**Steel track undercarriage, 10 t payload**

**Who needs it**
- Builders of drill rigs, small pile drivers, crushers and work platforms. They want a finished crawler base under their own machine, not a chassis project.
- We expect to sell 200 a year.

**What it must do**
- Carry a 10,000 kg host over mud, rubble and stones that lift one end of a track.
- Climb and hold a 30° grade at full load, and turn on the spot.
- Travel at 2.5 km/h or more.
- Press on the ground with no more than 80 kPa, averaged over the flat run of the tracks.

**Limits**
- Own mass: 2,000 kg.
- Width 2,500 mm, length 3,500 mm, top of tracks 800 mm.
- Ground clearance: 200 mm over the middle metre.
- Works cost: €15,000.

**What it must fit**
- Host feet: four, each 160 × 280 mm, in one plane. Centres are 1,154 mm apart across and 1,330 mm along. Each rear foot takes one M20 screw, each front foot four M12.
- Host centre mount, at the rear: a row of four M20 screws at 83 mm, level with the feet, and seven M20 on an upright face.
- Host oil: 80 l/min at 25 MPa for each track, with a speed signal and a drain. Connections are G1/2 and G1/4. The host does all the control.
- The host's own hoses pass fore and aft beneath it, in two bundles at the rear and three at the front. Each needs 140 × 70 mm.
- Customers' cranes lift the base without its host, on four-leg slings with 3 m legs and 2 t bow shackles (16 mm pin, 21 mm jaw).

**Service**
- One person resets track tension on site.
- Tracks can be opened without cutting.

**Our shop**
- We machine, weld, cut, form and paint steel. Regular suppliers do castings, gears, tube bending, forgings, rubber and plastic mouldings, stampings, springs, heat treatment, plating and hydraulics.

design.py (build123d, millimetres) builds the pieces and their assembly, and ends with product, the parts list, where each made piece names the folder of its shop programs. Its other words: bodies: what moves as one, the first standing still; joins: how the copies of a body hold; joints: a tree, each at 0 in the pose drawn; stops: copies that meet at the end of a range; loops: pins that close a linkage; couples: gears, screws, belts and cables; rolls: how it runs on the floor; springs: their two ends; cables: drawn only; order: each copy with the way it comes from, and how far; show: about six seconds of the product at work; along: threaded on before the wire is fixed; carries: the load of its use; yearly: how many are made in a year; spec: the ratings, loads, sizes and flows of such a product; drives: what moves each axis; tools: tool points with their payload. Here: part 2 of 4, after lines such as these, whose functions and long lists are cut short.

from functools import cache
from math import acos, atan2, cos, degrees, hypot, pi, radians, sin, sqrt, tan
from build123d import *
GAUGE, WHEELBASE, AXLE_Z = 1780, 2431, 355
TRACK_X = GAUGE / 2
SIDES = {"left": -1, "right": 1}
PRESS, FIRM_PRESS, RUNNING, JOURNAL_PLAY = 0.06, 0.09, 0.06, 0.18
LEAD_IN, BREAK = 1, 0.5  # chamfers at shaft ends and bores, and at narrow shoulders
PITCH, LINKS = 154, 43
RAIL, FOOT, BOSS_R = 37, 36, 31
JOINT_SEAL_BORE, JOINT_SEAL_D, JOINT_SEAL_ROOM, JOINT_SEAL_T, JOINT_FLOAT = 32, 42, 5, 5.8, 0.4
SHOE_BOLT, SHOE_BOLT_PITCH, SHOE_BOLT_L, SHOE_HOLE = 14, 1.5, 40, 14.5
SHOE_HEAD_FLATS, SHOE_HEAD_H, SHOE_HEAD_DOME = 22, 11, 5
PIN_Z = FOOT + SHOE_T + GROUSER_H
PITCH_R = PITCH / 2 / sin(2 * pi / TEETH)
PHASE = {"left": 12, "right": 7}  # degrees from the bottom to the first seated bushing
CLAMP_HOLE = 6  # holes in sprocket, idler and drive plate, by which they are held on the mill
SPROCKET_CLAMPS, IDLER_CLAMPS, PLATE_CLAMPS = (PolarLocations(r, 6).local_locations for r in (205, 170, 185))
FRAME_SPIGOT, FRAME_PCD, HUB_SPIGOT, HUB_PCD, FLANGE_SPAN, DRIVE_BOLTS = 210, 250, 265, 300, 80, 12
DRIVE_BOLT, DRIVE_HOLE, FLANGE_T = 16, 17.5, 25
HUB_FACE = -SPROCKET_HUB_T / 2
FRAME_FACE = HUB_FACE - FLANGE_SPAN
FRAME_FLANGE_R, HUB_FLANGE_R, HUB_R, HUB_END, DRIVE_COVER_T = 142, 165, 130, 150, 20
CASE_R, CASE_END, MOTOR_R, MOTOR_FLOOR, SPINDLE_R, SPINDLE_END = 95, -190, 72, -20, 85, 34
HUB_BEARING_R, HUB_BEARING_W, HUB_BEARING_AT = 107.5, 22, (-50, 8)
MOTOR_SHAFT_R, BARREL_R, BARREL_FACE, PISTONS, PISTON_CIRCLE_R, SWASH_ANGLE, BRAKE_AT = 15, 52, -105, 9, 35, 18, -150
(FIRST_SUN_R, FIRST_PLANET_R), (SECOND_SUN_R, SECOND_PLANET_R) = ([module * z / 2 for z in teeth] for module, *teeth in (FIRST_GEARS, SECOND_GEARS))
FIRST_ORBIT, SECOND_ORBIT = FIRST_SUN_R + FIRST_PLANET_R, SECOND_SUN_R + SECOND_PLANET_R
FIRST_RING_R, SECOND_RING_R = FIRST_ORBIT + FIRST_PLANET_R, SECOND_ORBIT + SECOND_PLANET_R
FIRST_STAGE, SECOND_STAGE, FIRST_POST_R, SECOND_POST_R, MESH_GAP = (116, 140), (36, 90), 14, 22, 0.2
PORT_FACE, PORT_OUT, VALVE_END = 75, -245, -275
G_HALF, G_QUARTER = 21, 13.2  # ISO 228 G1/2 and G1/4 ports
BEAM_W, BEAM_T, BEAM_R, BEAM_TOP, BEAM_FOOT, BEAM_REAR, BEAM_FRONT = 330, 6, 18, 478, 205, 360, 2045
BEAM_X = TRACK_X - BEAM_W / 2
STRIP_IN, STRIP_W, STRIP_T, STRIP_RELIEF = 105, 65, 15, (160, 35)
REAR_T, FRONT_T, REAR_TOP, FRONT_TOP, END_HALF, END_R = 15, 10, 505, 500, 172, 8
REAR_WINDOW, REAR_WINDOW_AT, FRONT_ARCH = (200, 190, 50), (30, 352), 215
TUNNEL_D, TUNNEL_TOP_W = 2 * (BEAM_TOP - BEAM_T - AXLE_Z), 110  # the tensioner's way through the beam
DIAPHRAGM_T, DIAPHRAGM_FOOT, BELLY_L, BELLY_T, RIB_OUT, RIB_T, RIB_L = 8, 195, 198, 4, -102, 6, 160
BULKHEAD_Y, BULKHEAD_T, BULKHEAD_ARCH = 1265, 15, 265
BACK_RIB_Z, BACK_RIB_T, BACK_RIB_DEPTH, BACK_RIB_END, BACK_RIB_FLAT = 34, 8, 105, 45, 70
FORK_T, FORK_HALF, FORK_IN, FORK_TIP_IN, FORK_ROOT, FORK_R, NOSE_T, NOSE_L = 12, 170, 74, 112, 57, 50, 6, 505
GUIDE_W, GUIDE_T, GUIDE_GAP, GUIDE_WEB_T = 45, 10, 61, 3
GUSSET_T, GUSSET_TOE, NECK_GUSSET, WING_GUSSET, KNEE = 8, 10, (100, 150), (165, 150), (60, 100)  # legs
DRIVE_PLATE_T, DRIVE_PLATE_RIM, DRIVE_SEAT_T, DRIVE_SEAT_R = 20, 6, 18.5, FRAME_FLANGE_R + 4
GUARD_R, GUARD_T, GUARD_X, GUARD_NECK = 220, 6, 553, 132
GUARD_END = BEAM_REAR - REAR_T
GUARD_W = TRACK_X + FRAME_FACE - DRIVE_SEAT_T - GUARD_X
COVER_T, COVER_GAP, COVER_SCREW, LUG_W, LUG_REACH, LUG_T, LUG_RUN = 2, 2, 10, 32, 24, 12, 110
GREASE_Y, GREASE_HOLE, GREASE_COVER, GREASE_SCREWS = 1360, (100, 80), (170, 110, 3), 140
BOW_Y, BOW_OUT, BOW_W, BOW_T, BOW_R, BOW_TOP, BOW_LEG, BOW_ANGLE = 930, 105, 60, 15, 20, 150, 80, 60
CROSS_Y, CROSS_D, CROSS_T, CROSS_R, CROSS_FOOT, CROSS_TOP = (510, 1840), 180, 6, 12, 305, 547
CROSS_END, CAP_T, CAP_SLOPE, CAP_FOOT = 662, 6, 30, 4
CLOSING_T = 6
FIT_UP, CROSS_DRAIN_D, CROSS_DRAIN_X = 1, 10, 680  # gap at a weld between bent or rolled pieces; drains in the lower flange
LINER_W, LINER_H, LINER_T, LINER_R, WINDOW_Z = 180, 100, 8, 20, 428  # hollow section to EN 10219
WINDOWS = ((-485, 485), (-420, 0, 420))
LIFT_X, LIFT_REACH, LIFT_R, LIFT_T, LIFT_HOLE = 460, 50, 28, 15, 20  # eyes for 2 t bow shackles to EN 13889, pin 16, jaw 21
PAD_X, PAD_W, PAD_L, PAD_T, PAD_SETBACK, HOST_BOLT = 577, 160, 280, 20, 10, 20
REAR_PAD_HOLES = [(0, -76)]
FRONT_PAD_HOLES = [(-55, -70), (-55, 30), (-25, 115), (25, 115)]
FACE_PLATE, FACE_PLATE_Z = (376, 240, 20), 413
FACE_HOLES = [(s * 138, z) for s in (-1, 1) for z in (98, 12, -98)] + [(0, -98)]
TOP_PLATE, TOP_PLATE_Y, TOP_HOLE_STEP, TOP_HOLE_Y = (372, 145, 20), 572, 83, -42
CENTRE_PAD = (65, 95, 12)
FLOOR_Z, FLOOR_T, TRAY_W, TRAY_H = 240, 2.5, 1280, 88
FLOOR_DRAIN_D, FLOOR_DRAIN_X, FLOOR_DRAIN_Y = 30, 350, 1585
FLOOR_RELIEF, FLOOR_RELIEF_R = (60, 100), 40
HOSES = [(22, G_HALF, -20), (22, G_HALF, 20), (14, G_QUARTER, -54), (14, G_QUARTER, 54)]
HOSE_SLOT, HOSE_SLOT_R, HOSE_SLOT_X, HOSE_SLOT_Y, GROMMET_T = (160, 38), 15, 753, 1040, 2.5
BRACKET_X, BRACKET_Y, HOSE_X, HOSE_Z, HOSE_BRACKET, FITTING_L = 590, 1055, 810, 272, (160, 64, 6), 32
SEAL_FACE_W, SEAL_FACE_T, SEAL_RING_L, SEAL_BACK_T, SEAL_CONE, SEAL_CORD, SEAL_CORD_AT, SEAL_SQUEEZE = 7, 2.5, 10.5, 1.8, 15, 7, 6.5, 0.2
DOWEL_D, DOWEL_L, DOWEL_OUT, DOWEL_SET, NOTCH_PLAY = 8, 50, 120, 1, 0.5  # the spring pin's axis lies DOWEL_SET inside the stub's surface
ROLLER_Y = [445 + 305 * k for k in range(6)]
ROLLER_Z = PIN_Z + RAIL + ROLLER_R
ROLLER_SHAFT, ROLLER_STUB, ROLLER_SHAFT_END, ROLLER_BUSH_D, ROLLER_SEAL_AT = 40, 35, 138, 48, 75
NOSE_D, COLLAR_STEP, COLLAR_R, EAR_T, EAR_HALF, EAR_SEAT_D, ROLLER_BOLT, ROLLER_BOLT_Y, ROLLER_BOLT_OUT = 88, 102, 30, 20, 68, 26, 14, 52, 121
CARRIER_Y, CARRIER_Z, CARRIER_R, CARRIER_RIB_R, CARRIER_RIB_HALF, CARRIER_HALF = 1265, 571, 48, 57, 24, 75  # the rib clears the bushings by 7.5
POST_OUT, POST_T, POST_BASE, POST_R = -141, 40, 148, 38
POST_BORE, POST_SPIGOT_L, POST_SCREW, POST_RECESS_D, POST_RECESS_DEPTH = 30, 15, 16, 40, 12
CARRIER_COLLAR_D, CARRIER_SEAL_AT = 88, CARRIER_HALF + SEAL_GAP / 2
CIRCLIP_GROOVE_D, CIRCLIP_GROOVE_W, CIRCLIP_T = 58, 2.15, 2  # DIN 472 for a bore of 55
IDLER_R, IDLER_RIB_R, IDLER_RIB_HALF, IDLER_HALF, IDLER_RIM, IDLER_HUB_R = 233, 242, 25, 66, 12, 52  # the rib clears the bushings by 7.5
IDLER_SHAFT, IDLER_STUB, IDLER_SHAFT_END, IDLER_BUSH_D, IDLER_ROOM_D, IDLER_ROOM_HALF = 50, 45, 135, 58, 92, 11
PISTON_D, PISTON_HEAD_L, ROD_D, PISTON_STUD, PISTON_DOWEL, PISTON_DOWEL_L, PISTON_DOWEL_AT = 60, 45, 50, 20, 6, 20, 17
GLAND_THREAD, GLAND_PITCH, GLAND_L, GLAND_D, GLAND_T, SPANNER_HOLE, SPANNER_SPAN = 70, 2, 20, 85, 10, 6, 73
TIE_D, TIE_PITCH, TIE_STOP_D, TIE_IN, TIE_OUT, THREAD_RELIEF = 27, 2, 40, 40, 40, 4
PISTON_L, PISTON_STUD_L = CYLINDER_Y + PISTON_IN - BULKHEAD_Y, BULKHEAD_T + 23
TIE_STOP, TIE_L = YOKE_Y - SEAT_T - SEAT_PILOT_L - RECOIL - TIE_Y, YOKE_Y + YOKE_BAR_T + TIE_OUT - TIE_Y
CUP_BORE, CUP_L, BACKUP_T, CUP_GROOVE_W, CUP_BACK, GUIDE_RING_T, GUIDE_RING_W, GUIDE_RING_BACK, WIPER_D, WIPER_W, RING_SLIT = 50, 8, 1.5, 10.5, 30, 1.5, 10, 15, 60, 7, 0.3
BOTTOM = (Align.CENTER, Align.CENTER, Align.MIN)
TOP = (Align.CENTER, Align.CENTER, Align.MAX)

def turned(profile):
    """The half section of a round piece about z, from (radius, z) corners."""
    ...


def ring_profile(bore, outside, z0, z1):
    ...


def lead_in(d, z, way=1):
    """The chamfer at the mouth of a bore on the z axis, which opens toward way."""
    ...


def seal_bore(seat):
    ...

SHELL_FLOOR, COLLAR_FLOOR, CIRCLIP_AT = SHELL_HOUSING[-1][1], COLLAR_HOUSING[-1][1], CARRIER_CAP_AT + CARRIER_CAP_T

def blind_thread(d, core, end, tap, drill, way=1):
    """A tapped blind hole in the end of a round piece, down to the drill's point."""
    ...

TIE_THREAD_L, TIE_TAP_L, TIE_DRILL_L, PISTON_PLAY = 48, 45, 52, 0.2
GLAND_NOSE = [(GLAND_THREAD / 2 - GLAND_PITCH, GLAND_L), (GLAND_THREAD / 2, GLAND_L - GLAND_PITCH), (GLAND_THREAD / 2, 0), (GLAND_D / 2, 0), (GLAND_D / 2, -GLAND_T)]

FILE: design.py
GLAND_BORE = [(WIPER_D / 2, -GLAND_T), (WIPER_D / 2, WIPER_W - GLAND_T), (ROD_D / 2 + BREAK, WIPER_W - GLAND_T), (ROD_D / 2, WIPER_W - GLAND_T + BREAK), (ROD_D / 2, GLAND_L)]


def thread_relief(d, pitch, z):
    """The groove between a thread and its shoulder, from z upward."""
    return turned(ring_profile(d - 1.5 * pitch, d, z, z + THREAD_RELIEF))


def make_gland():
    """Meets the piston's head when the chain is worn out, with the U-cup still in the bore; the air behind the head leaves under the wiper's lip."""
    with BuildPart() as gland:
        revolve(turned(GLAND_NOSE + GLAND_BORE), Axis.Z)
        revolve(thread_relief(GLAND_THREAD, GLAND_PITCH, 0), Axis.Z, mode=Mode.SUBTRACT)
        with Locations((0, 0, -GLAND_T)), GridLocations(SPANNER_SPAN, 0, 2, 1):  # for a pin spanner
            add(drilled(SPANNER_HOLE, SPANNER_HOLE), mode=Mode.SUBTRACT)
    return gland.part


PISTON_R, ROD_R, HEAD_Z = (PISTON_D - PISTON_PLAY) / 2, (ROD_D - PISTON_PLAY) / 2, PISTON_L - PISTON_HEAD_L
CUP_Z, GUIDE_RING_Z = PISTON_L - CUP_BACK, PISTON_L - GUIDE_RING_BACK
PISTON_GROOVES = [(CUP_BORE, CUP_Z, CUP_Z + CUP_GROOVE_W), (PISTON_D - 2 * GUIDE_RING_T, GUIDE_RING_Z, GUIDE_RING_Z + GUIDE_RING_W)]  # root, from, to
PISTON_STEM = [(PISTON_STUD / 2 - 2, -PISTON_STUD_L), (PISTON_STUD / 2, 2 - PISTON_STUD_L), (PISTON_STUD / 2, 0), (ROD_R - LEAD_IN, 0), (ROD_R, 3 * LEAD_IN), (ROD_R, HEAD_Z), (PISTON_R, HEAD_Z)]
VALVE_D, VALVE_PITCH, VALVE_L, VALVE_SEAT, VALVE_SEAT_W, VALVE_Z = 16, 1.5, 12, 21, 32, GREASE_Y - BULKHEAD_Y
PISTON_BORE, PISTON_BORE_L, DOWEL_HOLE_L = 20, PISTON_L - VALVE_Z + VALVE_D / 2, PISTON_DOWEL_L / 2 + 2


def drilled(d, depth):
    """A blind hole along +z, with the point of a 118 degree drill."""
    with BuildPart() as hole:
        revolve(turned([(0, 0), (d / 2, 0), (d / 2, depth), (0, depth + d / 2 * tan(radians(31)))]), Axis.Z)
    return hole.part


def make_grease_piston():
    """The valve stands on a flat toward +x; a dowel in the foot keeps it facing the beam's opening."""
    with BuildPart() as piston:
        revolve(turned([(0, -PISTON_STUD_L), *PISTON_STEM, (PISTON_R, PISTON_L - 2), (PISTON_R - LEAD_IN, PISTON_L),
                        *blind_thread(PISTON_BORE, PISTON_BORE, PISTON_L, 1, PISTON_BORE_L)]), Axis.Z)
        for root, start, end in PISTON_GROOVES:
            revolve(turned(ring_profile(root, PISTON_D, start, end)), Axis.Z, mode=Mode.SUBTRACT)
        with Locations(Plane.YZ.offset(VALVE_SEAT) * Location((0, VALVE_Z))):
            Box(PISTON_D, VALVE_SEAT_W, PISTON_R, align=BOTTOM, mode=Mode.SUBTRACT)
            Cylinder(VALVE_D / 2, VALVE_SEAT, align=TOP, mode=Mode.SUBTRACT)
        with Locations((PISTON_DOWEL_AT, 0, 0)):
            add(drilled(PISTON_DOWEL, DOWEL_HOLE_L), mode=Mode.SUBTRACT)
    return piston.part


TIE_ROD = [(TIE_D / 2 - TIE_PITCH, 0), (TIE_D / 2, TIE_PITCH), (TIE_D / 2, TIE_IN), (TIE_STOP_D / 2, TIE_IN),
           (TIE_STOP_D / 2, TIE_STOP), (TIE_D / 2, TIE_STOP), (TIE_D / 2, TIE_L - TIE_PITCH), (TIE_D / 2 - TIE_PITCH, TIE_L)]


def make_tie_rod():
    """Threaded at both ends, with 235 MPa in the relief under the spring's preload; its thick middle is the spring's stop."""
    with BuildPart() as rod:
        revolve(turned([(0, 0), *TIE_ROD, (0, TIE_L)]), Axis.Z)
        revolve(thread_relief(TIE_D, TIE_PITCH, TIE_IN - THREAD_RELIEF), Axis.Z, mode=Mode.SUBTRACT)
    return rod.part


# ---------------------------------------------------------------- frame

def channel_section(width, height, t, r):
    """A bent U that opens toward -y, with its back on y = 0."""
    with BuildSketch() as section:
        Rectangle(width, height, align=(Align.CENTER, Align.MAX))
        fillet(section.vertices().group_by(Axis.Y)[-1], r + t)
        with Locations((0, -t - height)):
            RectangleRounded(width - 2 * t, 2 * height, r, mode=Mode.SUBTRACT)
    return section.sketch


BEAM_L, BEAM_H = BEAM_FRONT - BEAM_REAR, BEAM_TOP - BEAM_FOOT
HOLE_R, GREASE_SCREW = 20, 6


@cache
def make_right_side_beam():
    with BuildPart() as beam:
        with BuildSketch(Plane.XZ.offset(-BEAM_FRONT)):
            with Locations((0, BEAM_TOP)):
                add(channel_section(BEAM_W, BEAM_H, BEAM_T, BEAM_R))
        extrude(amount=BEAM_L)
        with BuildSketch(Plane.YZ):  # hose way in the inner wall
            with Locations((HOSE_SLOT_Y, HOSE_Z)):
                RectangleRounded(*HOSE_SLOT, HOSE_SLOT_R)
        extrude(amount=-BEAM_W, mode=Mode.SUBTRACT)
        with BuildSketch(Plane.YZ):  # grease gun opening in the outer wall
            with Locations((GREASE_Y, AXLE_Z)):
                RectangleRounded(*GREASE_HOLE, HOLE_R)
                with GridLocations(GREASE_SCREWS, 0, 2, 1):
                    Circle(GREASE_SCREW / 2)
        extrude(amount=BEAM_W, mode=Mode.SUBTRACT)
    return beam.part


def make_left_side_beam():
    with BuildPart() as beam:
        add(make_right_side_beam())
        mirror(about=Plane.YZ, mode=Mode.REPLACE)
    return beam.part


def drilled_plate(length, width, t, d=0, holes=(), corner=3):
    """A cut plate on z = 0 with through holes."""
    with BuildPart() as plate:
        with BuildSketch():
            RectangleRounded(length, width, corner)
        extrude(amount=t)
        if holes:
            with Locations(*holes):
                Hole(d / 2)
    return plate.part


STRIP_Y = (BEAM_REAR + BEAM_FRONT) / 2
STRIP_HOLES = [(y + s * ROLLER_BOLT_Y - STRIP_Y, ROLLER_BOLT_OUT - STRIP_IN - STRIP_W / 2) for y in ROLLER_Y for s in (-1, 1)]


def make_roller_strip():
    """Cut back between the rollers, so that mud falls through, but not under the crossbeams and the bulkhead."""
    length, depth = STRIP_RELIEF
    gaps = [(a + b) / 2 for a, b in zip(ROLLER_Y, ROLLER_Y[1:]) if a > TRAY_REAR and b < TRAY_FRONT and not a < BULKHEAD_Y < b]
    with BuildPart() as strip:
        add(drilled_plate(BEAM_L, STRIP_W, STRIP_T, ROLLER_BOLT, STRIP_HOLES))
        with BuildSketch():
            with Locations(*[(y - STRIP_Y, -STRIP_W / 2) for y in gaps]):
                RectangleRounded(length, 2 * depth, HOLE_R)
        extrude(amount=STRIP_T, mode=Mode.SUBTRACT)
    return strip.part


def make_rear_end_plate():
    """Ends the beam and reaches inward to carry the guard; the beam is washed out through its window, behind the sprocket."""
    inner = GUARD_X - TRACK_X
    with BuildPart() as plate:
        with BuildSketch():
            with Locations(((inner + END_HALF) / 2, (REAR_TOP + BEAM_FOOT - STRIP_T) / 2)):
                RectangleRounded(END_HALF - inner, REAR_TOP - BEAM_FOOT + STRIP_T, END_R)
            with Locations((HOSE_SLOT_X - TRACK_X, AXLE_Z)):
                RectangleRounded(*HOSE_SLOT, HOSE_SLOT_R, 90, mode=Mode.SUBTRACT)
            with Locations(REAR_WINDOW_AT):
                RectangleRounded(*REAR_WINDOW, mode=Mode.SUBTRACT)
        extrude(amount=REAR_T / 2, both=True)
    return plate.part


def gusset(legs):
    """Its legs lie along x and y; the toes are blunt, for the weld to run round them."""
    a, b = legs
    with BuildPart() as plate:
        with BuildSketch():
            Polygon((0, 0), (a, 0), (a, GUSSET_TOE), (GUSSET_TOE, b), (0, b), align=None)
        extrude(amount=GUSSET_T / 2, both=True)
    return plate.part


def make_neck_gusset():
    """Stands on the drive plate's sprocket side, in line with the guard's top or bottom."""
    return gusset(NECK_GUSSET)


def make_wing_gusset():
    """Leads the guard's pull from the end plate's wing into the beam's wall"""
    return gusset(WING_GUSSET)


def make_knee():
    """Runs from a crossbeam down to the roller strip, opposite a diaphragm"""
    return gusset(KNEE)


def beam_inside():
    """The room in the beam above its strips, about the tensioner's axis."""
    with BuildSketch() as outline:
        with Locations((0, BEAM_FOOT - AXLE_Z)):
            Rectangle(BEAM_W - 2 * BEAM_T, BEAM_TOP - BEAM_T - BEAM_FOOT, align=(Align.CENTER, Align.MIN))
        chamfer(outline.vertices().group_by(Axis.Y)[-1], BEAM_R - 4)
    return outline.sketch


def tunnel():
    """Round for the spring, and flat at the top for its rear seat."""
    with BuildSketch() as way:
        Circle(TUNNEL_D / 2)
        Rectangle(TUNNEL_TOP_W, TUNNEL_D / 2, align=(Align.CENTER, Align.MIN))
    return way.sketch


def make_drive_rib():
    """Stands between roof and belly plate in line with the drive plate, and leads the drive's 16 kN m under the crossbeam"""
    return drilled_plate(RIB_L, TUNNEL_D, RIB_T)


def make_diaphragm():
    """Carries a crossbeam's wall on through the beam and ties both roller strips; hoses or spring pass through it"""
    with BuildPart() as plate:
        with BuildSketch():
            add(beam_inside())
            with Locations((0, DIAPHRAGM_FOOT - AXLE_Z)):
                Rectangle(2 * STRIP_IN, STRIP_T, align=(Align.CENTER, Align.MIN))
            add(tunnel(), mode=Mode.SUBTRACT)
        extrude(amount=DIAPHRAGM_T / 2, both=True)
    return plate.part


def make_front_end_plate():
    """A closed ring through which the tensioner slides in; the fork is welded to it all round."""
    foot = BEAM_FOOT - STRIP_T
    with BuildPart() as plate:
        with BuildSketch():
            with Locations((0, (FRONT_TOP + foot) / 2)):
                RectangleRounded(2 * END_HALF, FRONT_TOP - foot, END_R)
            with Locations((0, foot)):
                RectangleRounded(2 * STRIP_IN, 2 * (FRONT_ARCH - foot), HOLE_R, mode=Mode.SUBTRACT)
            with Locations((0, AXLE_Z)):
                add(tunnel(), mode=Mode.SUBTRACT)
        extrude(amount=FRONT_T)
    return plate.part


def make_belly_plate():
    """Closes each end of the beam to a box, in line with the lower neck gusset or fork plate"""
    return drilled_plate(BEAM_W - 2 * BEAM_T, BELLY_L, BELLY_T)


def make_bulkhead():
    """Takes the spring's 154 kN at full recoil; its legs stand on the roller strips, and it has a hole for the piston's dowel on either side"""
    with BuildPart() as plate:
        with BuildSketch():
            add(beam_inside())
            with Locations((0, BEAM_FOOT - AXLE_Z)):
                RectangleRounded(2 * STRIP_IN, 2 * (BULKHEAD_ARCH - BEAM_FOOT), HOLE_R, mode=Mode.SUBTRACT)
        extrude(amount=BULKHEAD_T)
        Hole((PISTON_STUD + 1) / 2)
        with GridLocations(2 * PISTON_DOWEL_AT, 0, 2, 1):
            Hole((PISTON_DOWEL + 1) / 2)
    return plate.part


def make_bulkhead_rib():
    """Spans the beam behind the bulkhead, above or below the piston's nut"""
    side = [(BEAM_W / 2 - BEAM_T, 0), (BEAM_W / 2 - BEAM_T, -BACK_RIB_END), (BACK_RIB_FLAT / 2, -BACK_RIB_DEPTH)]
    with BuildPart() as rib:
        with BuildSketch():
            Polygon(*[(-x, y) for x, y in side], *side[::-1], align=None)
        extrude(amount=BACK_RIB_T / 2, both=True)
    return rib.part


NOSE_Y = BEAM_FRONT + FRONT_T


def make_fork_plate():
    """Top or bottom of the idler's fork, y toward the front."""
    with BuildSketch() as notch:
        side = [(FORK_IN, FORK_ROOT), (FORK_IN, FORK_ROOT + 2 * FORK_R), (FORK_TIP_IN, NOSE_L)]
        Polygon(*side, *[(-x, y) for x, y in side[::-1]], align=None)
        fillet(notch.vertices().group_by(Axis.Y)[0], FORK_R)
    with BuildPart() as plate:
        with BuildSketch():
            Rectangle(2 * FORK_HALF, NOSE_L, align=(Align.CENTER, Align.MIN))
            add(notch.sketch, mode=Mode.SUBTRACT)
        extrude(amount=FORK_T / 2, both=True)
    return plate.part


def make_fork_cheek():
    """Stands between the fork plates in line with the beam's wall, and carries the guide bars."""
    return drilled_plate(NOSE_L, TUNNEL_D, NOSE_T)


def make_guide_bar():
    with BuildPart() as bar:
        Box(NOSE_L, GUIDE_T, GUIDE_W, align=BOTTOM)
    return bar.part


GUIDE_WEB_H = (TUNNEL_D - GUIDE_GAP) / 2 - GUIDE_T


def make_guide_web():
    """Closes guide bar, cheek and fork plate to a box, which takes the slide block's side thrust without twisting."""
    return drilled_plate(NOSE_L, GUIDE_WEB_H, GUIDE_WEB_T)


GUARD_LEAN = atan2(GUARD_NECK, GUARD_END) + acos(GUARD_R / hypot(GUARD_END, GUARD_NECK))  # where the straight sides leave the round


def teardrop(r, end):
    """The guard's outline at radius r, from its round to x = end."""
    x, y = r * cos(GUARD_LEAN), r * sin(GUARD_LEAN)
    neck = y - (end - x) / tan(GUARD_LEAN)
    with BuildSketch() as outline:
        with BuildLine():
            ThreePointArc((x, y), (-r, 0), (x, -y))
            Polyline((x, -y), (end, -neck), (end, neck), (x, y))
        make_face()
    return outline.sketch


def make_drive_plate():
    """Its seat is finished on the loose plate. It is welded in last, bolted to a mandrel that a jig holds square to the roller strips; the seams lie 68 and more from the seat."""
    with BuildPart() as plate:
        extrude(teardrop(GUARD_R + DRIVE_PLATE_RIM, GUARD_END), amount=DRIVE_PLATE_T)
        with Locations((0, 0, DRIVE_SEAT_T)):
            Cylinder(DRIVE_SEAT_R, DRIVE_PLATE_T, align=BOTTOM, mode=Mode.SUBTRACT)
        Hole(FRAME_SPIGOT / 2)
        revolve(lead_in(FRAME_SPIGOT, DRIVE_SEAT_T), Axis.Z, mode=Mode.SUBTRACT)
        with PolarLocations(FRAME_PCD / 2, DRIVE_BOLTS, 180 / DRIVE_BOLTS):
            Hole(DRIVE_HOLE / 2)
        with Locations(*PLATE_CLAMPS):
            Hole(CLAMP_HOLE / 2)
    return plate.part


GUARD_LEG = sqrt(GUARD_END ** 2 + GUARD_NECK ** 2 - GUARD_R ** 2)


def make_guard_strip():
    with BuildPart() as strip:
        with BuildSketch():
            with BuildLine() as line:
                round_part = CenterArc((0, 0), GUARD_R - GUARD_T / 2, degrees(GUARD_LEAN), 360 - 2 * degrees(GUARD_LEAN))
                PolarLine(round_part @ 0, GUARD_LEG, direction=-(round_part % 0))
                PolarLine(round_part @ 1, GUARD_LEG, direction=round_part % 1)
            trace(line.edges(), GUARD_T)
        extrude(amount=GUARD_W)
    return strip.part


LUG_R = GUARD_R - GUARD_T - LUG_REACH
LUGS = [Location((0, 0, 0), (0, 0, 180)) * Location((sqrt((GUARD_R - GUARD_T) ** 2 - (LUG_W / 2) ** 2) - LUG_REACH, 0, 0))] + [
    Location((0, 0, 0), (0, 0, s * degrees(GUARD_LEAN))) * Location((LUG_R, -s * LUG_RUN, 0)) for s in (1, -1)]


def make_cover_lug():
    with BuildPart() as lug:
        with BuildSketch():
            Circle(LUG_W / 2)
            Rectangle(LUG_REACH, LUG_W, align=(Align.MIN, Align.CENTER))
        extrude(amount=LUG_T)
        Hole(COVER_SCREW / 2)
    return lug.part


def make_guard_cover():
    with BuildPart() as cover:
        extrude(teardrop(GUARD_R - GUARD_T - COVER_GAP, GUARD_END - 3 * COVER_GAP), amount=COVER_T)
        with Locations(*LUGS):
            Hole((COVER_SCREW + 1) / 2)
    return cover.part

def make_grease_cover():
    return drilled_plate(*GREASE_COVER, GREASE_SCREW + 1, [(s * GREASE_SCREWS / 2, 0) for s in (-1, 1)], HOLE_R)


def post_outline():
    with BuildSketch() as outline:
        foot = (POST_BASE / 2, BEAM_TOP - CARRIER_Z)
        lean = atan2(foot[1], foot[0]) + acos(POST_R / hypot(*foot))
        x, y = POST_R * cos(lean), POST_R * sin(lean)
        with BuildLine():
            ThreePointArc((x, y), (0, POST_R), (-x, y))
            Polyline((-x, y), (-foot[0], foot[1]), foot, (x, y))
        make_face()
    return outline.sketch


def make_carrier_post():
    with BuildPart() as post:
        extrude(post_outline(), amount=POST_T / 2, both=True)
        Hole(DRIVE_HOLE / 2)
        with Locations((0, 0, POST_T / 2)):
            Cylinder(POST_BORE / 2, POST_SPIGOT_L + 1, align=TOP, mode=Mode.SUBTRACT)
        revolve(lead_in(POST_BORE, POST_T / 2), Axis.Z, mode=Mode.SUBTRACT)
        with Locations((0, 0, -POST_T / 2)):
            Cylinder(POST_RECESS_D / 2, POST_RECESS_DEPTH, align=BOTTOM, mode=Mode.SUBTRACT)
    return post.part


BOW_RISE = 78


def make_lifting_bow():
    """For turning a loose side frame over; the whole base hangs from its four lifting eyes. Its top on y = 0, legs toward -y."""
    with BuildPart() as bow:
        with BuildSketch():
            with BuildLine() as line:
                top = Line((-BOW_TOP / 2, -BOW_T / 2), (BOW_TOP / 2, -BOW_T / 2))
                for s in (1, -1):
                    bend = JernArc(top @ (s > 0), (s, 0), BOW_R + BOW_T / 2, -s * BOW_ANGLE)
                    PolarLine(bend @ 1, BOW_LEG, direction=bend % 1)
            trace(line.edges(), BOW_T)
        extrude(amount=BOW_W / 2, both=True)
        split(bisect_by=Plane.XZ.offset(BOW_RISE), keep=Keep.BOTTOM)  # the feet are milled flat
    return bow.part


CROSS_H, CROSS_Z = CROSS_TOP - CROSS_FOOT, (CROSS_TOP + CROSS_FOOT) / 2
# The caps' undersides run from the lower edge of the top flange down to the side beams' roofs, so that they close the boxes.
EAR_TOP = CROSS_TOP - CROSS_T
EAR_END, CAP_L = CROSS_END + (EAR_TOP - BEAM_TOP) / tan(radians(CAP_SLOPE)), (EAR_TOP - BEAM_TOP) / sin(radians(CAP_SLOPE))
EAR_MITRE = degrees(CROSS_R / (CROSS_R + CROSS_T))  # how far the slope runs on into the top bend


def ear_x(z):
    return CROSS_END + (EAR_TOP - z) / tan(radians(CAP_SLOPE))


def crossbeam_wall(windows, foot, top):
    """A crossbeam's upright wall in (x, z), with the ears that lie over the side beams; each liner lies on its window's sill."""
    r = BEAM_R + BEAM_T
    with BuildSketch() as wall:
        with BuildLine():
            Polyline((0, foot), (BEAM_X, foot), (BEAM_X, BEAM_TOP - r))
            RadiusArc((BEAM_X, BEAM_TOP - r), (BEAM_X + r, BEAM_TOP), r)
            Polyline((BEAM_X + r, BEAM_TOP), (EAR_END, BEAM_TOP), (ear_x(top), top), (0, top), (0, foot))
        make_face()
        mirror(about=Plane.YZ)
        with Locations(*[(x, WINDOW_Z + FIT_UP) for x in windows]):
            RectangleRounded(LINER_W + 3 * FIT_UP, LINER_H + 2 * FIT_UP, LINER_R, mode=Mode.SUBTRACT)
    return wall.sketch


def crossbeam(windows):
    """A bent channel with its back on y = 0, open toward the front."""
    edge, top = CROSS_T + CROSS_R, CROSS_TOP - CROSS_T - CROSS_R
    with BuildPart() as ends:  # what is cut from the top flange and its bend
        for k in range(4):
            with BuildSketch(Plane.YZ.offset(CROSS_END + (ear_x(top) - CROSS_END) * k / 3)):
                with Locations(Location((edge, top), EAR_MITRE * (k / 3 - 1))):
                    Rectangle(2 * edge, 2 * edge, align=(Align.MAX, Align.MIN))
        loft()
        for x, y in ((CROSS_END, edge), (ear_x(top), -edge)):
            with Locations((x, y, top)):
                Box(CROSS_D, 2 * CROSS_D, 3 * edge, align=Align.MIN)
        mirror(about=Plane.YZ)
    with BuildPart() as beam:
        with BuildSketch(Plane.YZ):
            with Locations(Location((0, CROSS_Z), 90)):
                add(channel_section(CROSS_H, CROSS_D, CROSS_T, CROSS_R))
        extrude(amount=BEAM_X, both=True)
        add(ends.part, mode=Mode.SUBTRACT)
        with Locations((0, 0, CROSS_FOOT + edge)):
            Box(2 * EAR_END, 2 * CROSS_T, CROSS_H - 2 * edge, align=BOTTOM, mode=Mode.SUBTRACT)
        extrude(Plane.XZ * crossbeam_wall(windows, CROSS_FOOT + edge, top), amount=CROSS_T, dir=(0, 1, 0))
        with Locations(*[(s * CROSS_DRAIN_X, CROSS_D / 2, CROSS_FOOT) for s in (-1, 1)]):
            Cylinder(CROSS_DRAIN_D / 2, CROSS_T, align=BOTTOM, mode=Mode.SUBTRACT)
    return beam.part


def make_rear_crossbeam():
    return crossbeam(WINDOWS[0])


def make_front_crossbeam():
    return crossbeam(WINDOWS[1])


def closing_plate(windows):
    with BuildPart() as plate:
        extrude(crossbeam_wall(windows, CROSS_FOOT + CROSS_T, EAR_TOP - 2 * FIT_UP), amount=CLOSING_T, dir=(0, 0, 1))
    return plate.part


def make_rear_closing_plate():
    return closing_plate(WINDOWS[0])


def make_front_closing_plate():
    return closing_plate(WINDOWS[1])


def make_window_liner():
    with BuildPart() as liner:
        with BuildSketch():
            RectangleRounded(LINER_W, LINER_H, LINER_R)
            RectangleRounded(LINER_W - 2 * LINER_T, LINER_H - 2 * LINER_T, LINER_R - LINER_T, mode=Mode.SUBTRACT)
        extrude(amount=CROSS_D)
    return liner.part


LIFT_Z = WINDOW_Z + LINER_H / 2 - LINER_T + LIFT_R


def make_lifting_eye():
    """Origin in its hole, back toward -x. It bridges from a window's liner to the crossbeam's top flange, whose seams are ground flush under it"""
    head = (-LIFT_REACH, CROSS_TOP - LIFT_Z)
    lean = atan2(head[1], head[0]) - acos(LIFT_R / hypot(*head))
    nose = (LIFT_R * cos(lean), LIFT_R * sin(lean))
    with BuildPart() as eye:
        with BuildSketch():
            with BuildLine():
                ThreePointArc((0, -LIFT_R), (LIFT_R, 0), nose)
                Polyline(nose, head, (-LIFT_REACH, -LIFT_R), (0, -LIFT_R))
            make_face()
        extrude(amount=LIFT_T / 2, both=True)
        Hole(LIFT_HOLE / 2)
    return eye.part


def make_crossbeam_cap():
    """x down the slope from its upper edge; its foot is bevelled to stand flat on the roof."""
    with BuildPart() as cap:
        Box(CAP_L + CAP_FOOT, CROSS_D, CAP_T, align=(Align.MIN, Align.CENTER, Align.MIN))
        split(bisect_by=Plane(Location((CAP_L, 0, 0), (0, -CAP_SLOPE, 0))), keep=Keep.TOP)
    return cap.part


FRONT_PAD_BOLT = 12
TOP_HOLES = [((k - 1.5) * TOP_HOLE_STEP, TOP_HOLE_Y) for k in range(4)]


def make_rear_pad():
    return drilled_plate(PAD_W, PAD_L, PAD_T, HOST_BOLT, REAR_PAD_HOLES)


def make_front_pad():
    return drilled_plate(PAD_W, PAD_L, PAD_T, FRONT_PAD_BOLT, FRONT_PAD_HOLES)


def make_centre_face_plate():
    return drilled_plate(*FACE_PLATE, HOST_BOLT, FACE_HOLES, END_R)


def make_centre_top_plate():
    return drilled_plate(*TOP_PLATE, HOST_BOLT, TOP_HOLES)


def make_centre_pad():
    return drilled_plate(*CENTRE_PAD)


TRAY_REAR, TRAY_FRONT = CROSS_Y[0] + CROSS_D, CROSS_Y[1]


def make_floor_plate():
    """Its corners are cut back, so that the thin sheet stays out of the crossbeams' joints."""
    drains = [(s * FLOOR_DRAIN_X, FLOOR_DRAIN_Y - (TRAY_REAR + TRAY_FRONT) / 2) for s in (-1, 1)]
    with BuildPart() as plate:
        add(drilled_plate(2 * BEAM_X, TRAY_FRONT - TRAY_REAR, FLOOR_T, FLOOR_DRAIN_D, drains))
        with BuildSketch():
            with GridLocations(2 * BEAM_X, TRAY_FRONT - TRAY_REAR, 2, 2):
                RectangleRounded(*(2 * side for side in FLOOR_RELIEF), FLOOR_RELIEF_R)
        extrude(amount=FLOOR_T, mode=Mode.SUBTRACT)
    return plate.part


def make_tray_wall():
    return drilled_plate(TRAY_W, TRAY_H, FLOOR_T)


def make_hose_bracket():
    with BuildPart() as bracket:
        add(drilled_plate(*HOSE_BRACKET))
        for _, port, place in HOSES:
            with Locations((place, 0)):
                Hole((port + 0.8) / 2)
    return bracket.part


# ---------------------------------------------------------------- travel drive, a bought unit; z points outward

FIRST_PLANETS = PolarLocations(FIRST_ORBIT, 3).local_locations
SECOND_PLANETS = PolarLocations(SECOND_ORBIT, 4, 45).local_locations
FRAME_BOLTS = PolarLocations(FRAME_PCD / 2, DRIVE_BOLTS, 180 / DRIVE_BOLTS).local_locations
HUB_BOLTS = PolarLocations(HUB_PCD / 2, DRIVE_BOLTS).local_locations
FLANGE_BACK = FRAME_FACE + FLANGE_T


def make_drive_housing():
    """Motor case, frame flange and spindle, with the four posts of the second stage and their keeper plate."""
    spigot, bore = (FRAME_SPIGOT - RUNNING) / 2, MOTOR_SHAFT_R + RUNNING / 2
    with BuildPart() as housing:
        revolve(turned([(MOTOR_R, CASE_END), (CASE_R, CASE_END), (CASE_R, FRAME_FACE - FLANGE_T), (spigot, FRAME_FACE - FLANGE_T + 2), (spigot, FRAME_FACE), (FRAME_FLANGE_R, FRAME_FACE),
                        (FRAME_FLANGE_R, FLANGE_BACK), (SPINDLE_R + 8, FLANGE_BACK), (SPINDLE_R + 8, HUB_BEARING_AT[0]), (SPINDLE_R, HUB_BEARING_AT[0]), (SPINDLE_R, SPINDLE_END), (bore, SPINDLE_END),
                        (bore, MOTOR_FLOOR), (MOTOR_R - 8, MOTOR_FLOOR), (MOTOR_R - 8, BRAKE_AT + 4.2), (MOTOR_R, BRAKE_AT + 4.2)]), Axis.Z)
        with Locations((0, 0, SPINDLE_END)), Locations(*SECOND_PLANETS):
            Cylinder(SECOND_POST_R + 6, SECOND_STAGE[0] - SPINDLE_END - MESH_GAP, align=BOTTOM)
            Cylinder(SECOND_POST_R - RUNNING / 2, SECOND_STAGE[1] - SPINDLE_END + 1, align=BOTTOM)
        revolve(turned(ring_profile(60, 2 * SPINDLE_R + 10, SECOND_STAGE[1] + MESH_GAP, SECOND_STAGE[1] + 10)), Axis.Z)
        with Locations((0, 0, FRAME_FACE)), Locations(*FRAME_BOLTS):
            Cylinder(DRIVE_BOLT / 2, FLANGE_T, align=BOTTOM, mode=Mode.SUBTRACT)
    return housing.part


def make_valve_block():
    """End cover with the counterbalance spool, the speed spool and four ports toward +x."""
    deck, depth = CASE_END - FLANGE_T, CASE_END - FLANGE_T - VALVE_END
    with BuildPart() as block:
        with Locations((0, 0, CASE_END)):
            Cylinder(CASE_R, FLANGE_T, align=TOP)
        with BuildSketch(Plane.XY.offset(deck)):
            with Locations((PORT_FACE / 2 + 2, 0)):
                RectangleRounded(PORT_FACE - 4, 138, 6)
            with Locations((-20, 0)):
                RectangleRounded(80, 110, 12)
        extrude(amount=-depth)
        with Locations(Plane.XZ), Locations((28, PORT_OUT)):
            Cylinder(20, 180)
        with Locations(Plane.XZ), Locations((-32, PORT_OUT)):
            Cylinder(15, 170)
        with Locations((0, 0, VALVE_END)), GridLocations(60, 60, 2, 2):
            Cylinder(11, 6, align=TOP)
        with Locations((0, 0, CASE_END)):
            Cylinder(MOTOR_SHAFT_R + RUNNING / 2, 18, align=TOP, mode=Mode.SUBTRACT)
        for _, port, y in HOSES:
            with Locations(Plane.YZ.offset(PORT_FACE) * Location((y, PORT_OUT))):
                Cylinder(port / 2, 16, align=TOP, mode=Mode.SUBTRACT)
    return block.part


def make_swash_plate():
    with BuildPart() as plate:
        revolve(turned(ring_profile(2 * MOTOR_SHAFT_R + 8, 2 * MOTOR_R - 16, BARREL_FACE, MOTOR_FLOOR)), Axis.Z)
        split(bisect_by=Plane.XY.offset(MOTOR_FLOOR - 30).rotated((0, SWASH_ANGLE, 0)), keep=Keep.TOP)
    return plate.part


def make_brake_piston():
    with BuildPart() as piston:
        revolve(turned(ring_profile(2 * BARREL_R + 4, 2 * MOTOR_R, CASE_END, BRAKE_AT - MESH_GAP)), Axis.Z)
    return piston.part


def make_motor_rotor():
    sun, neck = FIRST_SUN_R - MESH_GAP, FIRST_SUN_R - MESH_GAP - RUNNING / 2
    with BuildPart() as rotor:
        revolve(turned([(0, CASE_END - 17), (MOTOR_SHAFT_R, CASE_END - 17), (MOTOR_SHAFT_R, CASE_END + 0.1), (BARREL_R, CASE_END + 0.1), (BARREL_R, BRAKE_AT), (MOTOR_R - 2, BRAKE_AT), (MOTOR_R - 2, BRAKE_AT + 4),
                        (BARREL_R, BRAKE_AT + 4), (BARREL_R, BARREL_FACE), (MOTOR_SHAFT_R, BARREL_FACE), (MOTOR_SHAFT_R, SPINDLE_END), (neck, SPINDLE_END), (neck, FIRST_STAGE[0]),
                        (sun, FIRST_STAGE[0]), (sun, HUB_END - MESH_GAP), (0, HUB_END - MESH_GAP)]), Axis.Z)
        with Locations((0, 0, BARREL_FACE)), PolarLocations(PISTON_CIRCLE_R, PISTONS):
            Cylinder(10, 39, align=BOTTOM)
    return rotor.part


def make_planet_carrier():
    """Carrier of the first stage, in one with the second sun."""
    bore, face = FIRST_SUN_R - MESH_GAP, FIRST_STAGE[0] - MESH_GAP
    with BuildPart() as carrier:
        revolve(turned([(bore, SPINDLE_END + MESH_GAP), (SECOND_SUN_R - MESH_GAP, SPINDLE_END + MESH_GAP), (SECOND_SUN_R - MESH_GAP, face - 12), (SPINDLE_R, face - 12), (SPINDLE_R, face), (bore, face)]), Axis.Z)
        with Locations((0, 0, face)), Locations(*FIRST_PLANETS):
            Cylinder(FIRST_POST_R - RUNNING / 2, FIRST_STAGE[1] - face + 1, align=BOTTOM)
        revolve(turned(ring_profile(30, 2 * SPINDLE_R, FIRST_STAGE[1] + MESH_GAP, HUB_END - MESH_GAP)), Axis.Z)
    return carrier.part


def plain_ring(bore, outside, z0, z1):
    with BuildPart() as ring:
        revolve(turned(ring_profile(bore, outside, z0, z1)), Axis.Z)
    return ring.part


def make_first_planet():
    return plain_ring(2 * FIRST_POST_R, 2 * FIRST_PLANET_R - MESH_GAP, *FIRST_STAGE)


def make_second_planet():
    return plain_ring(2 * SECOND_POST_R, 2 * SECOND_PLANET_R - MESH_GAP, *SECOND_STAGE)


FACE_SEAL_IN, FACE_SEAL_OUT = 2 * HUB_BEARING_R + 2, 2 * HUB_BEARING_R + 16


def make_drive_hub():
    """The ring gears of both stages in one; it carries the sprocket."""
    spigot, (rear, front) = (HUB_SPIGOT - RUNNING) / 2, HUB_BEARING_AT
    with BuildPart() as hub:
        revolve(turned([(FACE_SEAL_OUT / 2, FLANGE_BACK + 2), (HUB_R + 4, FLANGE_BACK + 2), (HUB_R + 4, HUB_FACE - FLANGE_T), (HUB_FLANGE_R, HUB_FACE - FLANGE_T), (HUB_FLANGE_R, HUB_FACE), (spigot, HUB_FACE),
                        (spigot, 12), (HUB_R, 16), (HUB_R, HUB_END), (FIRST_RING_R, HUB_END), (FIRST_RING_R, SECOND_STAGE[1]), (SECOND_RING_R, SECOND_STAGE[1]), (HUB_BEARING_R, front), (HUB_BEARING_R - 6, front),
                        (HUB_BEARING_R - 6, rear + HUB_BEARING_W), (HUB_BEARING_R, rear + HUB_BEARING_W), (HUB_BEARING_R, rear), (FACE_SEAL_OUT / 2, rear)]), Axis.Z)
        with Locations((0, 0, HUB_FACE)), Locations(*HUB_BOLTS):
            Cylinder(DRIVE_BOLT / 2, FLANGE_T, align=TOP, mode=Mode.SUBTRACT)
    return hub.part


def make_drive_cover():
    """With its ring of screw heads and the fill, level and drain plugs."""
    with BuildPart() as cover:
        with Locations((0, 0, HUB_END)):
            Cylinder(HUB_R, DRIVE_COVER_T, align=BOTTOM)
        fillet(cover.edges().sort_by(Axis.Z)[-1], 4)
        with BuildSketch(Plane.XY.offset(HUB_END + DRIVE_COVER_T)):
            with PolarLocations(HUB_R - 10, 16):
                Circle(5)
                RegularPolygon(2.5, 6, major_radius=False, mode=Mode.SUBTRACT)
            with PolarLocations(HUB_R - 50, 3, 0, 270):
                Circle(12)
                RegularPolygon(5, 6, major_radius=False, mode=Mode.SUBTRACT)
        extrude(amount=6)
    return cover.part


def hub_bearing_ring(outer):
    """One ring of an angular-contact bearing, 170 x 215 x 22, centred on z = 0; its thick end takes the thrust."""
    middle, gap = (SPINDLE_R + HUB_BEARING_R) / 2, RUNNING * outer
    seat = HUB_BEARING_R if outer else SPINDLE_R
    with BuildPart() as ring:
        revolve(turned([(seat, -HUB_BEARING_W / 2), (middle + 5 + gap, -HUB_BEARING_W / 2), (middle - 5 + gap, HUB_BEARING_W / 2), (seat, HUB_BEARING_W / 2)]), Axis.Z)
    return ring.part


# ---------------------------------------------------------------- standard parts

HEX = {6: (10, 4), 10: (16, 6.4), 14: (21, 8.8), 16: (24, 10)}  # ISO 4017: across flats, head height
TIE_FLATS, NUT_H, THIN_NUT_H, PISTON_NUT = 41, 23.8, 13.5, (30, 18)  # ISO 8673 and ISO 8675 M27 x 2; ISO 4032 M20
TRACK_NUT, TRACK_NUT_H = 24, 14


def hex_bolt(d, length):
    flats, head = HEX[d]
    with BuildPart() as bolt:
        with BuildSketch():
            RegularPolygon(flats / 2, 6, major_radius=False)
        extrude(amount=head)
        revolve(turned([(0, 0), (flats, 0), (flats * 0.45, head), (0, head)]), Axis.Z, mode=Mode.INTERSECT)
        Cylinder(d / 2, length, align=TOP)
    return bolt.part


def hex_nut(d, flats, height):
    with BuildPart() as nut:
        with BuildSketch():
            RegularPolygon(flats / 2, 6, major_radius=False)
            Circle(d / 2, mode=Mode.SUBTRACT)
        extrude(amount=height)
    return nut.part


def track_bolt():
    """Its hexagon head is domed, to bear the wear between the grousers."""
    corner = SHOE_HEAD_FLATS / 2 / cos(pi / 6) + 0.1
    with BuildPart() as bolt:
        with BuildSketch():
            RegularPolygon(SHOE_HEAD_FLATS / 2, 6, major_radius=False)
        extrude(amount=SHOE_HEAD_H + 1)
        with BuildSketch(Plane.XZ):
            with BuildLine():
                TangentArc((0, SHOE_HEAD_H), (corner, SHOE_HEAD_H - SHOE_HEAD_DOME), tangent=(1, 0))
                Polyline((corner, SHOE_HEAD_H - SHOE_HEAD_DOME), (corner, 0), (0, 0), (0, SHOE_HEAD_H))
            make_face()
        revolve(axis=Axis.Z, mode=Mode.INTERSECT)
        Cylinder(SHOE_BOLT / 2, SHOE_BOLT_L, align=TOP)
    return bolt.part


def track_nut():
    """Square, so that the link's window keeps it from turning; its lower edges clear the window's corners."""
    with BuildPart() as nut:
        Box(TRACK_NUT, TRACK_NUT, TRACK_NUT_H, align=BOTTOM)
        chamfer(nut.edges().filter_by(Axis.X).group_by(Axis.Z)[0], 1.5)
        Hole(SHOE_BOLT / 2)
    return nut.part


def socket_screw(d, length, key, head=0):
    """ISO 4762 with a head; a set screw or plug without."""
    with BuildPart() as screw:
        Cylinder(d / 2, length, align=TOP)
        if head:
            Cylinder(head / 2, d, align=BOTTOM)
        with BuildSketch(Plane.XY.offset(d if head else 0)):
            RegularPolygon(key / 2, 6, major_radius=False)
        extrude(amount=-0.45 * d, mode=Mode.SUBTRACT)
    return screw.part


def fitting(d, flats, below, above, bore):
    """A hydraulic or grease fitting: a stud below z = 0, a hexagon and a nipple above."""
    with BuildPart() as part:
        with BuildSketch():
            RegularPolygon(flats / 2, 6, major_radius=False)
        extrude(amount=12)
        Cylinder(d / 2, below, align=TOP)
        Cylinder(d * 0.45, above, align=BOTTOM)
        Hole(bore / 2)
    return part.part


def grommet(wall):
    """Lines a hose slot, with a lip on each side of the wall."""
    slot = lambda by: (*(side + 2 * by for side in HOSE_SLOT), HOSE_SLOT_R + by)
    with BuildPart() as rubber:
        with BuildSketch():
            RectangleRounded(*slot(GROMMET_T))
            RectangleRounded(*slot(-GROMMET_T), mode=Mode.SUBTRACT)
        extrude(amount=wall / 2 + GROMMET_T, both=True)
        with BuildSketch():
            RectangleRounded(*slot(2 * GROMMET_T))
            RectangleRounded(*slot(0), mode=Mode.SUBTRACT)
        extrude(amount=wall / 2, both=True, mode=Mode.SUBTRACT)
    return rubber.part


def dowel(d, length, wall=0):
    """A solid pin, or with a wall a spring pin as fitted, its slot shut."""
    with BuildPart() as pin:
        Cylinder(d / 2, length, align=BOTTOM)
        if wall:
            Hole(d / 2 - wall)
    return pin.part


def o_ring(bore, cord):
    with BuildPart() as ring:
        Torus((bore + cord) / 2, cord / 2)
    return ring.part


def joint_seal():
    """Its hollow back lies on z = 0 in the link's groove, which it fills to four fifths; its lip is squeezed by 0.6 to 1.0."""
    inner, outer, heel, hollow, flank, lip, lip_w = JOINT_SEAL_BORE / 2, JOINT_SEAL_D / 2, 1, 2.2, 3, 18, 1
    with BuildPart() as seal:
        revolve(turned([(inner, 0), (inner + heel, 0), ((inner + outer) / 2, hollow), (outer - heel, 0), (outer, 0), (outer, flank),
                        (lip + lip_w / 2, JOINT_SEAL_T), (lip - lip_w / 2, JOINT_SEAL_T), (inner, flank)]), Axis.Z)
    return seal.part


def circlip(groove):
    """DIN 472, as it lies in its groove, with the lugs' holes for the pliers."""
    back, gap, lug = 5, 30, 6.5
    with BuildPart() as ring:
        with BuildSketch():
            Circle(groove / 2)
            with Locations((1, 0)):
                Circle(groove / 2 - back + 1, mode=Mode.SUBTRACT)
            Polygon((0, 0), *[(groove, s * groove * tan(radians(gap))) for s in (-1, 1)], align=None, mode=Mode.SUBTRACT)
            with PolarLocations(groove / 2 - lug / 2 - 1.5, 2, -gap, 4 * gap):
                Circle(lug / 2)
                Circle(1.25, mode=Mode.SUBTRACT)
        extrude(amount=CIRCLIP_T)
    return ring.part


def seal_cone(seat, z):
    """The radius of an iron ring's back, z from its lapped face."""
    return seal_bore(seat) / 2 + SEAL_BACK_T + (SEAL_RING_L - z) * tan(radians(SEAL_CONE))


def seal_ring(seat):
    """One iron ring of a face seal, its lapped face on z = 0."""
    r = seal_bore(seat) / 2
    with BuildPart() as ring:
        revolve(turned([(r, 0), (r + SEAL_FACE_W, 0), (r + SEAL_FACE_W, SEAL_FACE_T), *[(seal_cone(seat, z), z) for z in (SEAL_FACE_T, SEAL_RING_L)], (r, SEAL_RING_L)]), Axis.Z)
    return ring.part


def seal_rubber(seat):
    """Squeezed a fifth between the iron ring's cone and the housing's ramp, it carries the ring and presses it on its mate."""
    return o_ring(2 * seal_cone(seat, SEAL_CORD_AT) - SEAL_SQUEEZE * SEAL_CORD, SEAL_CORD)


def split_ring(bore, outside, z0, z1):
    """Cut through on the slant, to be sprung into its groove."""
    with BuildPart() as ring:
        add(plain_ring(bore, outside, z0, z1))
        with Locations(Location((0, 0, (z0 + z1) / 2), (30, 0, 0))):
            Box(outside, RING_SLIT, outside, align=(Align.MIN, Align.CENTER, Align.CENTER), mode=Mode.SUBTRACT)
    return ring.part


def piston_cup():
    """A U-cup that opens toward +z; its lips stand beyond groove and bore."""
    inner, outer, lip, spread = CUP_BORE / 2, PISTON_D / 2, 1.6, 0.5
    with BuildPart() as cup:
        revolve(turned([(inner, 0), (outer - 0.2, 0), (outer + spread, CUP_L), (outer + spread - lip, CUP_L), ((inner + outer) / 2, CUP_L / 2),
                        (inner - spread + lip, CUP_L), (inner - spread, CUP_L)]), Axis.Z)
    return cup.part


# ---------------------------------------------------------------- the chain's lie

def track_line(s, sag, wheelbase):
    """The line of the pins. s counts eight spans: rear sag, carrier, front sag, idler, ramp, ground, ramp, sprocket."""
    lift = 0.2  # the rails lie a hair off idler and carrier
    wrap, crest = hypot(IDLER_R + RAIL + lift, PITCH / 2), CARRIER_Z + CARRIER_R + RAIL + lift
    knots = [(0, AXLE_Z + PITCH_R), (CARRIER_Y - PITCH, crest), (CARRIER_Y + PITCH, crest), (wheelbase, AXLE_Z + wrap),
             (wheelbase, AXLE_Z - wrap), (wheelbase - PITCH, PIN_Z), (PITCH, PIN_Z), (0, AXLE_Z - PITCH_R)]
    span, t = int(s % 8), s % 1
    if span == 3:
        return wheelbase + wrap * sin(pi * t), AXLE_Z + wrap * cos(pi * t)
    if span == 7:
        return -PITCH_R * sin(pi * t), AXLE_Z - PITCH_R * cos(pi * t)
    (y0, z0), (y1, z1) = knots[span:span + 2]
    return y0 + (y1 - y0) * t, z0 + (z1 - z0) * t - (sag * sin(pi * t) ** 2 if span in (0, 2) else 0)


def root_of(rising, low, high):
    for _ in range(30):
        middle = (low + high) / 2
        low, high = (middle, high) if rising(middle) < 0 else (low, middle)
    return low


@cache
def chain(angle, wheelbase=WHEELBASE):
    """(y, z, heading) of every link, with the first bushing at this angle on the sprocket; the upper run sags until the loop closes."""
    def walk(sag):
        places = [7 + angle / 180]
        for _ in range(LINKS):
            y, z = track_line(places[-1], sag, wheelbase)
            places.append(root_of(lambda s: hypot(*(a - b for a, b in zip(track_line(s, sag, wheelbase), (y, z)))) - PITCH, places[-1], places[-1] + 1.2))
        return places

    sag = root_of(lambda v: 15 + angle / 180 - walk(v)[-1], 0, 80)
    pins = [track_line(s, sag, wheelbase) for s in walk(sag)]
    return [(*a, degrees(atan2(b[1] - a[1], b[0] - a[0]))) for a, b in zip(pins, pins[1:])]


def bend_at(links, k):
    return (links[k % LINKS][2] - links[k - 1][2] + 180) % 360 - 180


# ---------------------------------------------------------------- places

def across(x, y, z, way):
    """A piece's z along way * x, its x toward the front."""
    return Plane((x, y, z), (0, 1, 0), (way, 0, 0)).location


def upright(x, y, z, way=-1):
    """A piece's z along way * y, its y upward."""
    return Plane((x, y, z), (-way, 0, 0), (0, way, 0)).location


def stand(x, y, z):
    """A flat piece along the track, its y upward, its z along x."""
    return Plane((x, y, z), (0, 1, 0), (1, 0, 0)).location


def corner(at, first, second):
    """A gusset's corner, and the ways of its legs."""
    return Plane(at, first, Vector(first).cross(Vector(second))).location


def up(z):
    return Location((0, 0, z))


BOTH = (-1, 1)
FLIP, SIDEWAYS = Location((0, 0, 0), (180, 0, 0)), Location((0, 0, 0), (0, 90, 0))
SETS = [Location((s * TRACK_X, y, z), (heading, 0, 0)) * Location((0, 0, 0), (0, 180, 0)) for side, s in SIDES.items() for y, z, heading in chain(PHASE[side])]
CLOSING = 15  # the link whose pin closes the loop of joints, on the upper run
MASTERS = (27, 41)  # the first links of the ground run and of the rest: each chain is pressed in these two lengths
PINS = [place * Location((0, PITCH, 0)) * SIDEWAYS for place in SETS]
SHORT = [m for m in range(len(SETS)) if m % LINKS in MASTERS]  # the sets with a master bushing; the set before each has the master pin
DRIVES = [across(s * TRACK_X, 0, AXLE_Z, s) for s in BOTH]
HUBS = [Location((s * TRACK_X, 0, AXLE_Z), (-90 - PHASE[side], 0, 0)) * across(0, 0, 0, s) for side, s in SIDES.items()]
GUARDS = [across(s * GUARD_X, 0, AXLE_Z, s) for s in BOTH]
ROLLERS = [stand(s * TRACK_X, y, ROLLER_Z) for s in BOTH for y in ROLLER_Y]
TURN_ROUND = [Location(), Location((0, 0, 0), (0, 180, 0))]
ROLLER_ENDS = [place * end for place in ROLLERS for end in TURN_ROUND]
IDLERS = [stand(s * TRACK_X, WHEELBASE, AXLE_Z) for s in BOTH]
IDLER_ENDS = [place * end for place in IDLERS for end in (Location(), FLIP)]
CARRIERS = [across(s * TRACK_X, CARRIER_Y, CARRIER_Z, s) for s in BOTH]
FACE_SEALS = [place * up(ROLLER_SEAL_AT) for place in ROLLER_ENDS] + [place * FLIP * up(CARRIER_SEAL_AT) for place in CARRIERS]
PLUGS = [place * up(z) for places, z in ((ROLLERS, ROLLER_SHAFT_END), (IDLERS, IDLER_SHAFT_END), (CARRIERS, CIRCLIP_AT)) for place in places]
CHEEKS = [across(s * TRACK_X + w * BEAM_W / 2, NOSE_Y + NOSE_L / 2, AXLE_Z, -w) for s in BOTH for w in BOTH]
DIAPHRAGM_Y = (TRAY_REAR - CROSS_T / 2, TRAY_FRONT + CROSS_T / 2)
KNEE_Y = (TRAY_REAR - GUSSET_T / 2, TRAY_FRONT + CROSS_R + CROSS_T + GUSSET_T / 2, TRAY_FRONT + CROSS_D - GUSSET_T / 2)
NECK_Z = [AXLE_Z + w * (GUARD_NECK - GUSSET_T / 2) for w in BOTH]
WING_Z = (NECK_Z[0], BEAM_TOP - BEAM_R - BEAM_T - GUSSET_T)
GREASE_COVERS = [across(s * (TRACK_X + BEAM_W / 2), GREASE_Y, AXLE_Z, s) for s in BOTH]
PISTONS_AT = [Plane((s * TRACK_X, BULKHEAD_Y, AXLE_Z), (s, 0, 0), (0, 1, 0)).location for s in BOTH]
PORTS = [[Plane((s * (TRACK_X + PORT_OUT), PORT_FACE, AXLE_Z + z), (1, 0, 0), (0, 1, 0)).location for s in BOTH for _, p, z in HOSES if p == port] for port in (G_HALF, G_QUARTER)]
UNIONS = [[across(s * BRACKET_X, BRACKET_Y + y, HOSE_Z, s) for s in BOTH for _, p, y in HOSES if p == port] for port in (G_HALF, G_QUARTER)]


def on_axis(y, way=1):
    """On both tensioners' axes."""
    return [upright(s * TRACK_X, y, AXLE_Z, way) for s in BOTH]


def copies(piece, places, *then):
    """A copy at each place, or at each further place within it."""
    return [place * step * piece for place in places for step in then or [Location()]]


if __name__ == "__main__":
    spring_pin = dowel(DOWEL_D, DOWEL_L, 1.5)
    assembly = Compound(children=[
        Location((-TRACK_X, 0, 0)) * make_left_side_beam(),  # Left side beam-1
        Location((TRACK_X, 0, 0)) * make_right_side_beam(),  # Right side beam-1
        *copies(make_roller_strip(), [Plane((s * TRACK_X + w * (STRIP_IN + STRIP_W / 2), STRIP_Y, BEAM_FOOT - STRIP_T * (w < 0)), (0, 1, 0), (0, 0, -w)).location for s in BOTH for w in BOTH]),  # Roller strip
        *copies(make_rear_end_plate(), [upright(s * TRACK_X, BEAM_REAR - REAR_T / 2, 0, -s) for s in BOTH]),  # Rear end plate
        *copies(make_drive_rib(), [across(s * (TRACK_X + RIB_OUT), BEAM_REAR + RIB_L / 2, AXLE_Z, s) for s in BOTH]),  # Drive rib
        *copies(make_front_end_plate(), [upright(s * TRACK_X, NOSE_Y, 0) for s in BOTH]),  # Front end plate
        *copies(make_diaphragm(), [upright(s * TRACK_X, y, AXLE_Z) for s in BOTH for y in DIAPHRAGM_Y]),  # Diaphragm
        *copies(make_belly_plate(), [Location((s * TRACK_X, y, AXLE_Z - TUNNEL_D / 2 - BELLY_T)) for s in BOTH for y in (BEAM_REAR + BELLY_L / 2, BEAM_FRONT - BELLY_L / 2)]),  # Belly plate

        *copies(make_bulkhead(), on_axis(BULKHEAD_Y, -1)),  # Bulkhead
        *copies(make_bulkhead_rib(), [Location((s * TRACK_X, BULKHEAD_Y - BULKHEAD_T, AXLE_Z + w * BACK_RIB_Z)) for s in BOTH for w in BOTH]),  # Bulkhead rib
        *copies(make_fork_plate(), [Location((s * TRACK_X, NOSE_Y, AXLE_Z + w * (TUNNEL_D + FORK_T) / 2)) for s in BOTH for w in BOTH]),  # Fork plate
        *copies(make_fork_cheek(), CHEEKS),  # Fork cheek
        *copies(make_guide_bar(), CHEEKS, *[Location((0, w * (GUIDE_GAP + GUIDE_T) / 2, NOSE_T)) for w in BOTH]),  # Guide bar
        *copies(make_guide_web(), CHEEKS, *[Location((0, w * (TUNNEL_D - GUIDE_WEB_H) / 2, NOSE_T + GUIDE_W - 2 * GUIDE_WEB_T)) for w in BOTH]),  # Guide web
        *copies(make_neck_gusset(), [corner((s * (GUARD_X + GUARD_W + DRIVE_PLATE_T), GUARD_END, z), (s, 0, 0), (0, -1, 0)) for s in BOTH for z in NECK_Z]),  # Neck gusset
        *copies(make_wing_gusset(), [corner((s * BEAM_X, BEAM_REAR, z), (-s, 0, 0), (0, 1, 0)) for s in BOTH for z in WING_Z]),  # Wing gusset
        *copies(make_knee(), [corner((s * BEAM_X, y, CROSS_FOOT), (-s, 0, 0), (0, 0, -1)) for s in BOTH for y in KNEE_Y]),  # Knee
        *copies(make_drive_plate(), DRIVES, up(FRAME_FACE - DRIVE_SEAT_T)),  # Drive plate
        *copies(make_guard_strip(), GUARDS),  # Guard strip
        *copies(make_cover_lug(), GUARDS, *[up(COVER_T) * lug for lug in LUGS]),  # Cover lug
        *copies(make_guard_cover(), GUARDS),  # Guard cover
        *copies(hex_bolt(COVER_SCREW, 16), GUARDS, *[lug * FLIP for lug in LUGS]),  # Cover screw
        *copies(make_grease_cover(), GREASE_COVERS),  # Grease cover
        *copies(hex_bolt(GREASE_SCREW, 10), GREASE_COVERS, *[Location((w * GREASE_SCREWS / 2, 0, GREASE_COVER[2])) for w in BOTH]),  # Grease cover screw
        *copies(make_carrier_post(), [stand(s * (TRACK_X + POST_OUT + POST_T / 2), CARRIER_Y, CARRIER_Z) * TURN_ROUND[s < 0] for s in BOTH]),  # Carrier post
        *copies(make_lifting_bow(), [stand(s * (TRACK_X + BOW_OUT), BOW_Y, BEAM_TOP + BOW_RISE) for s in BOTH]),  # Lifting bow
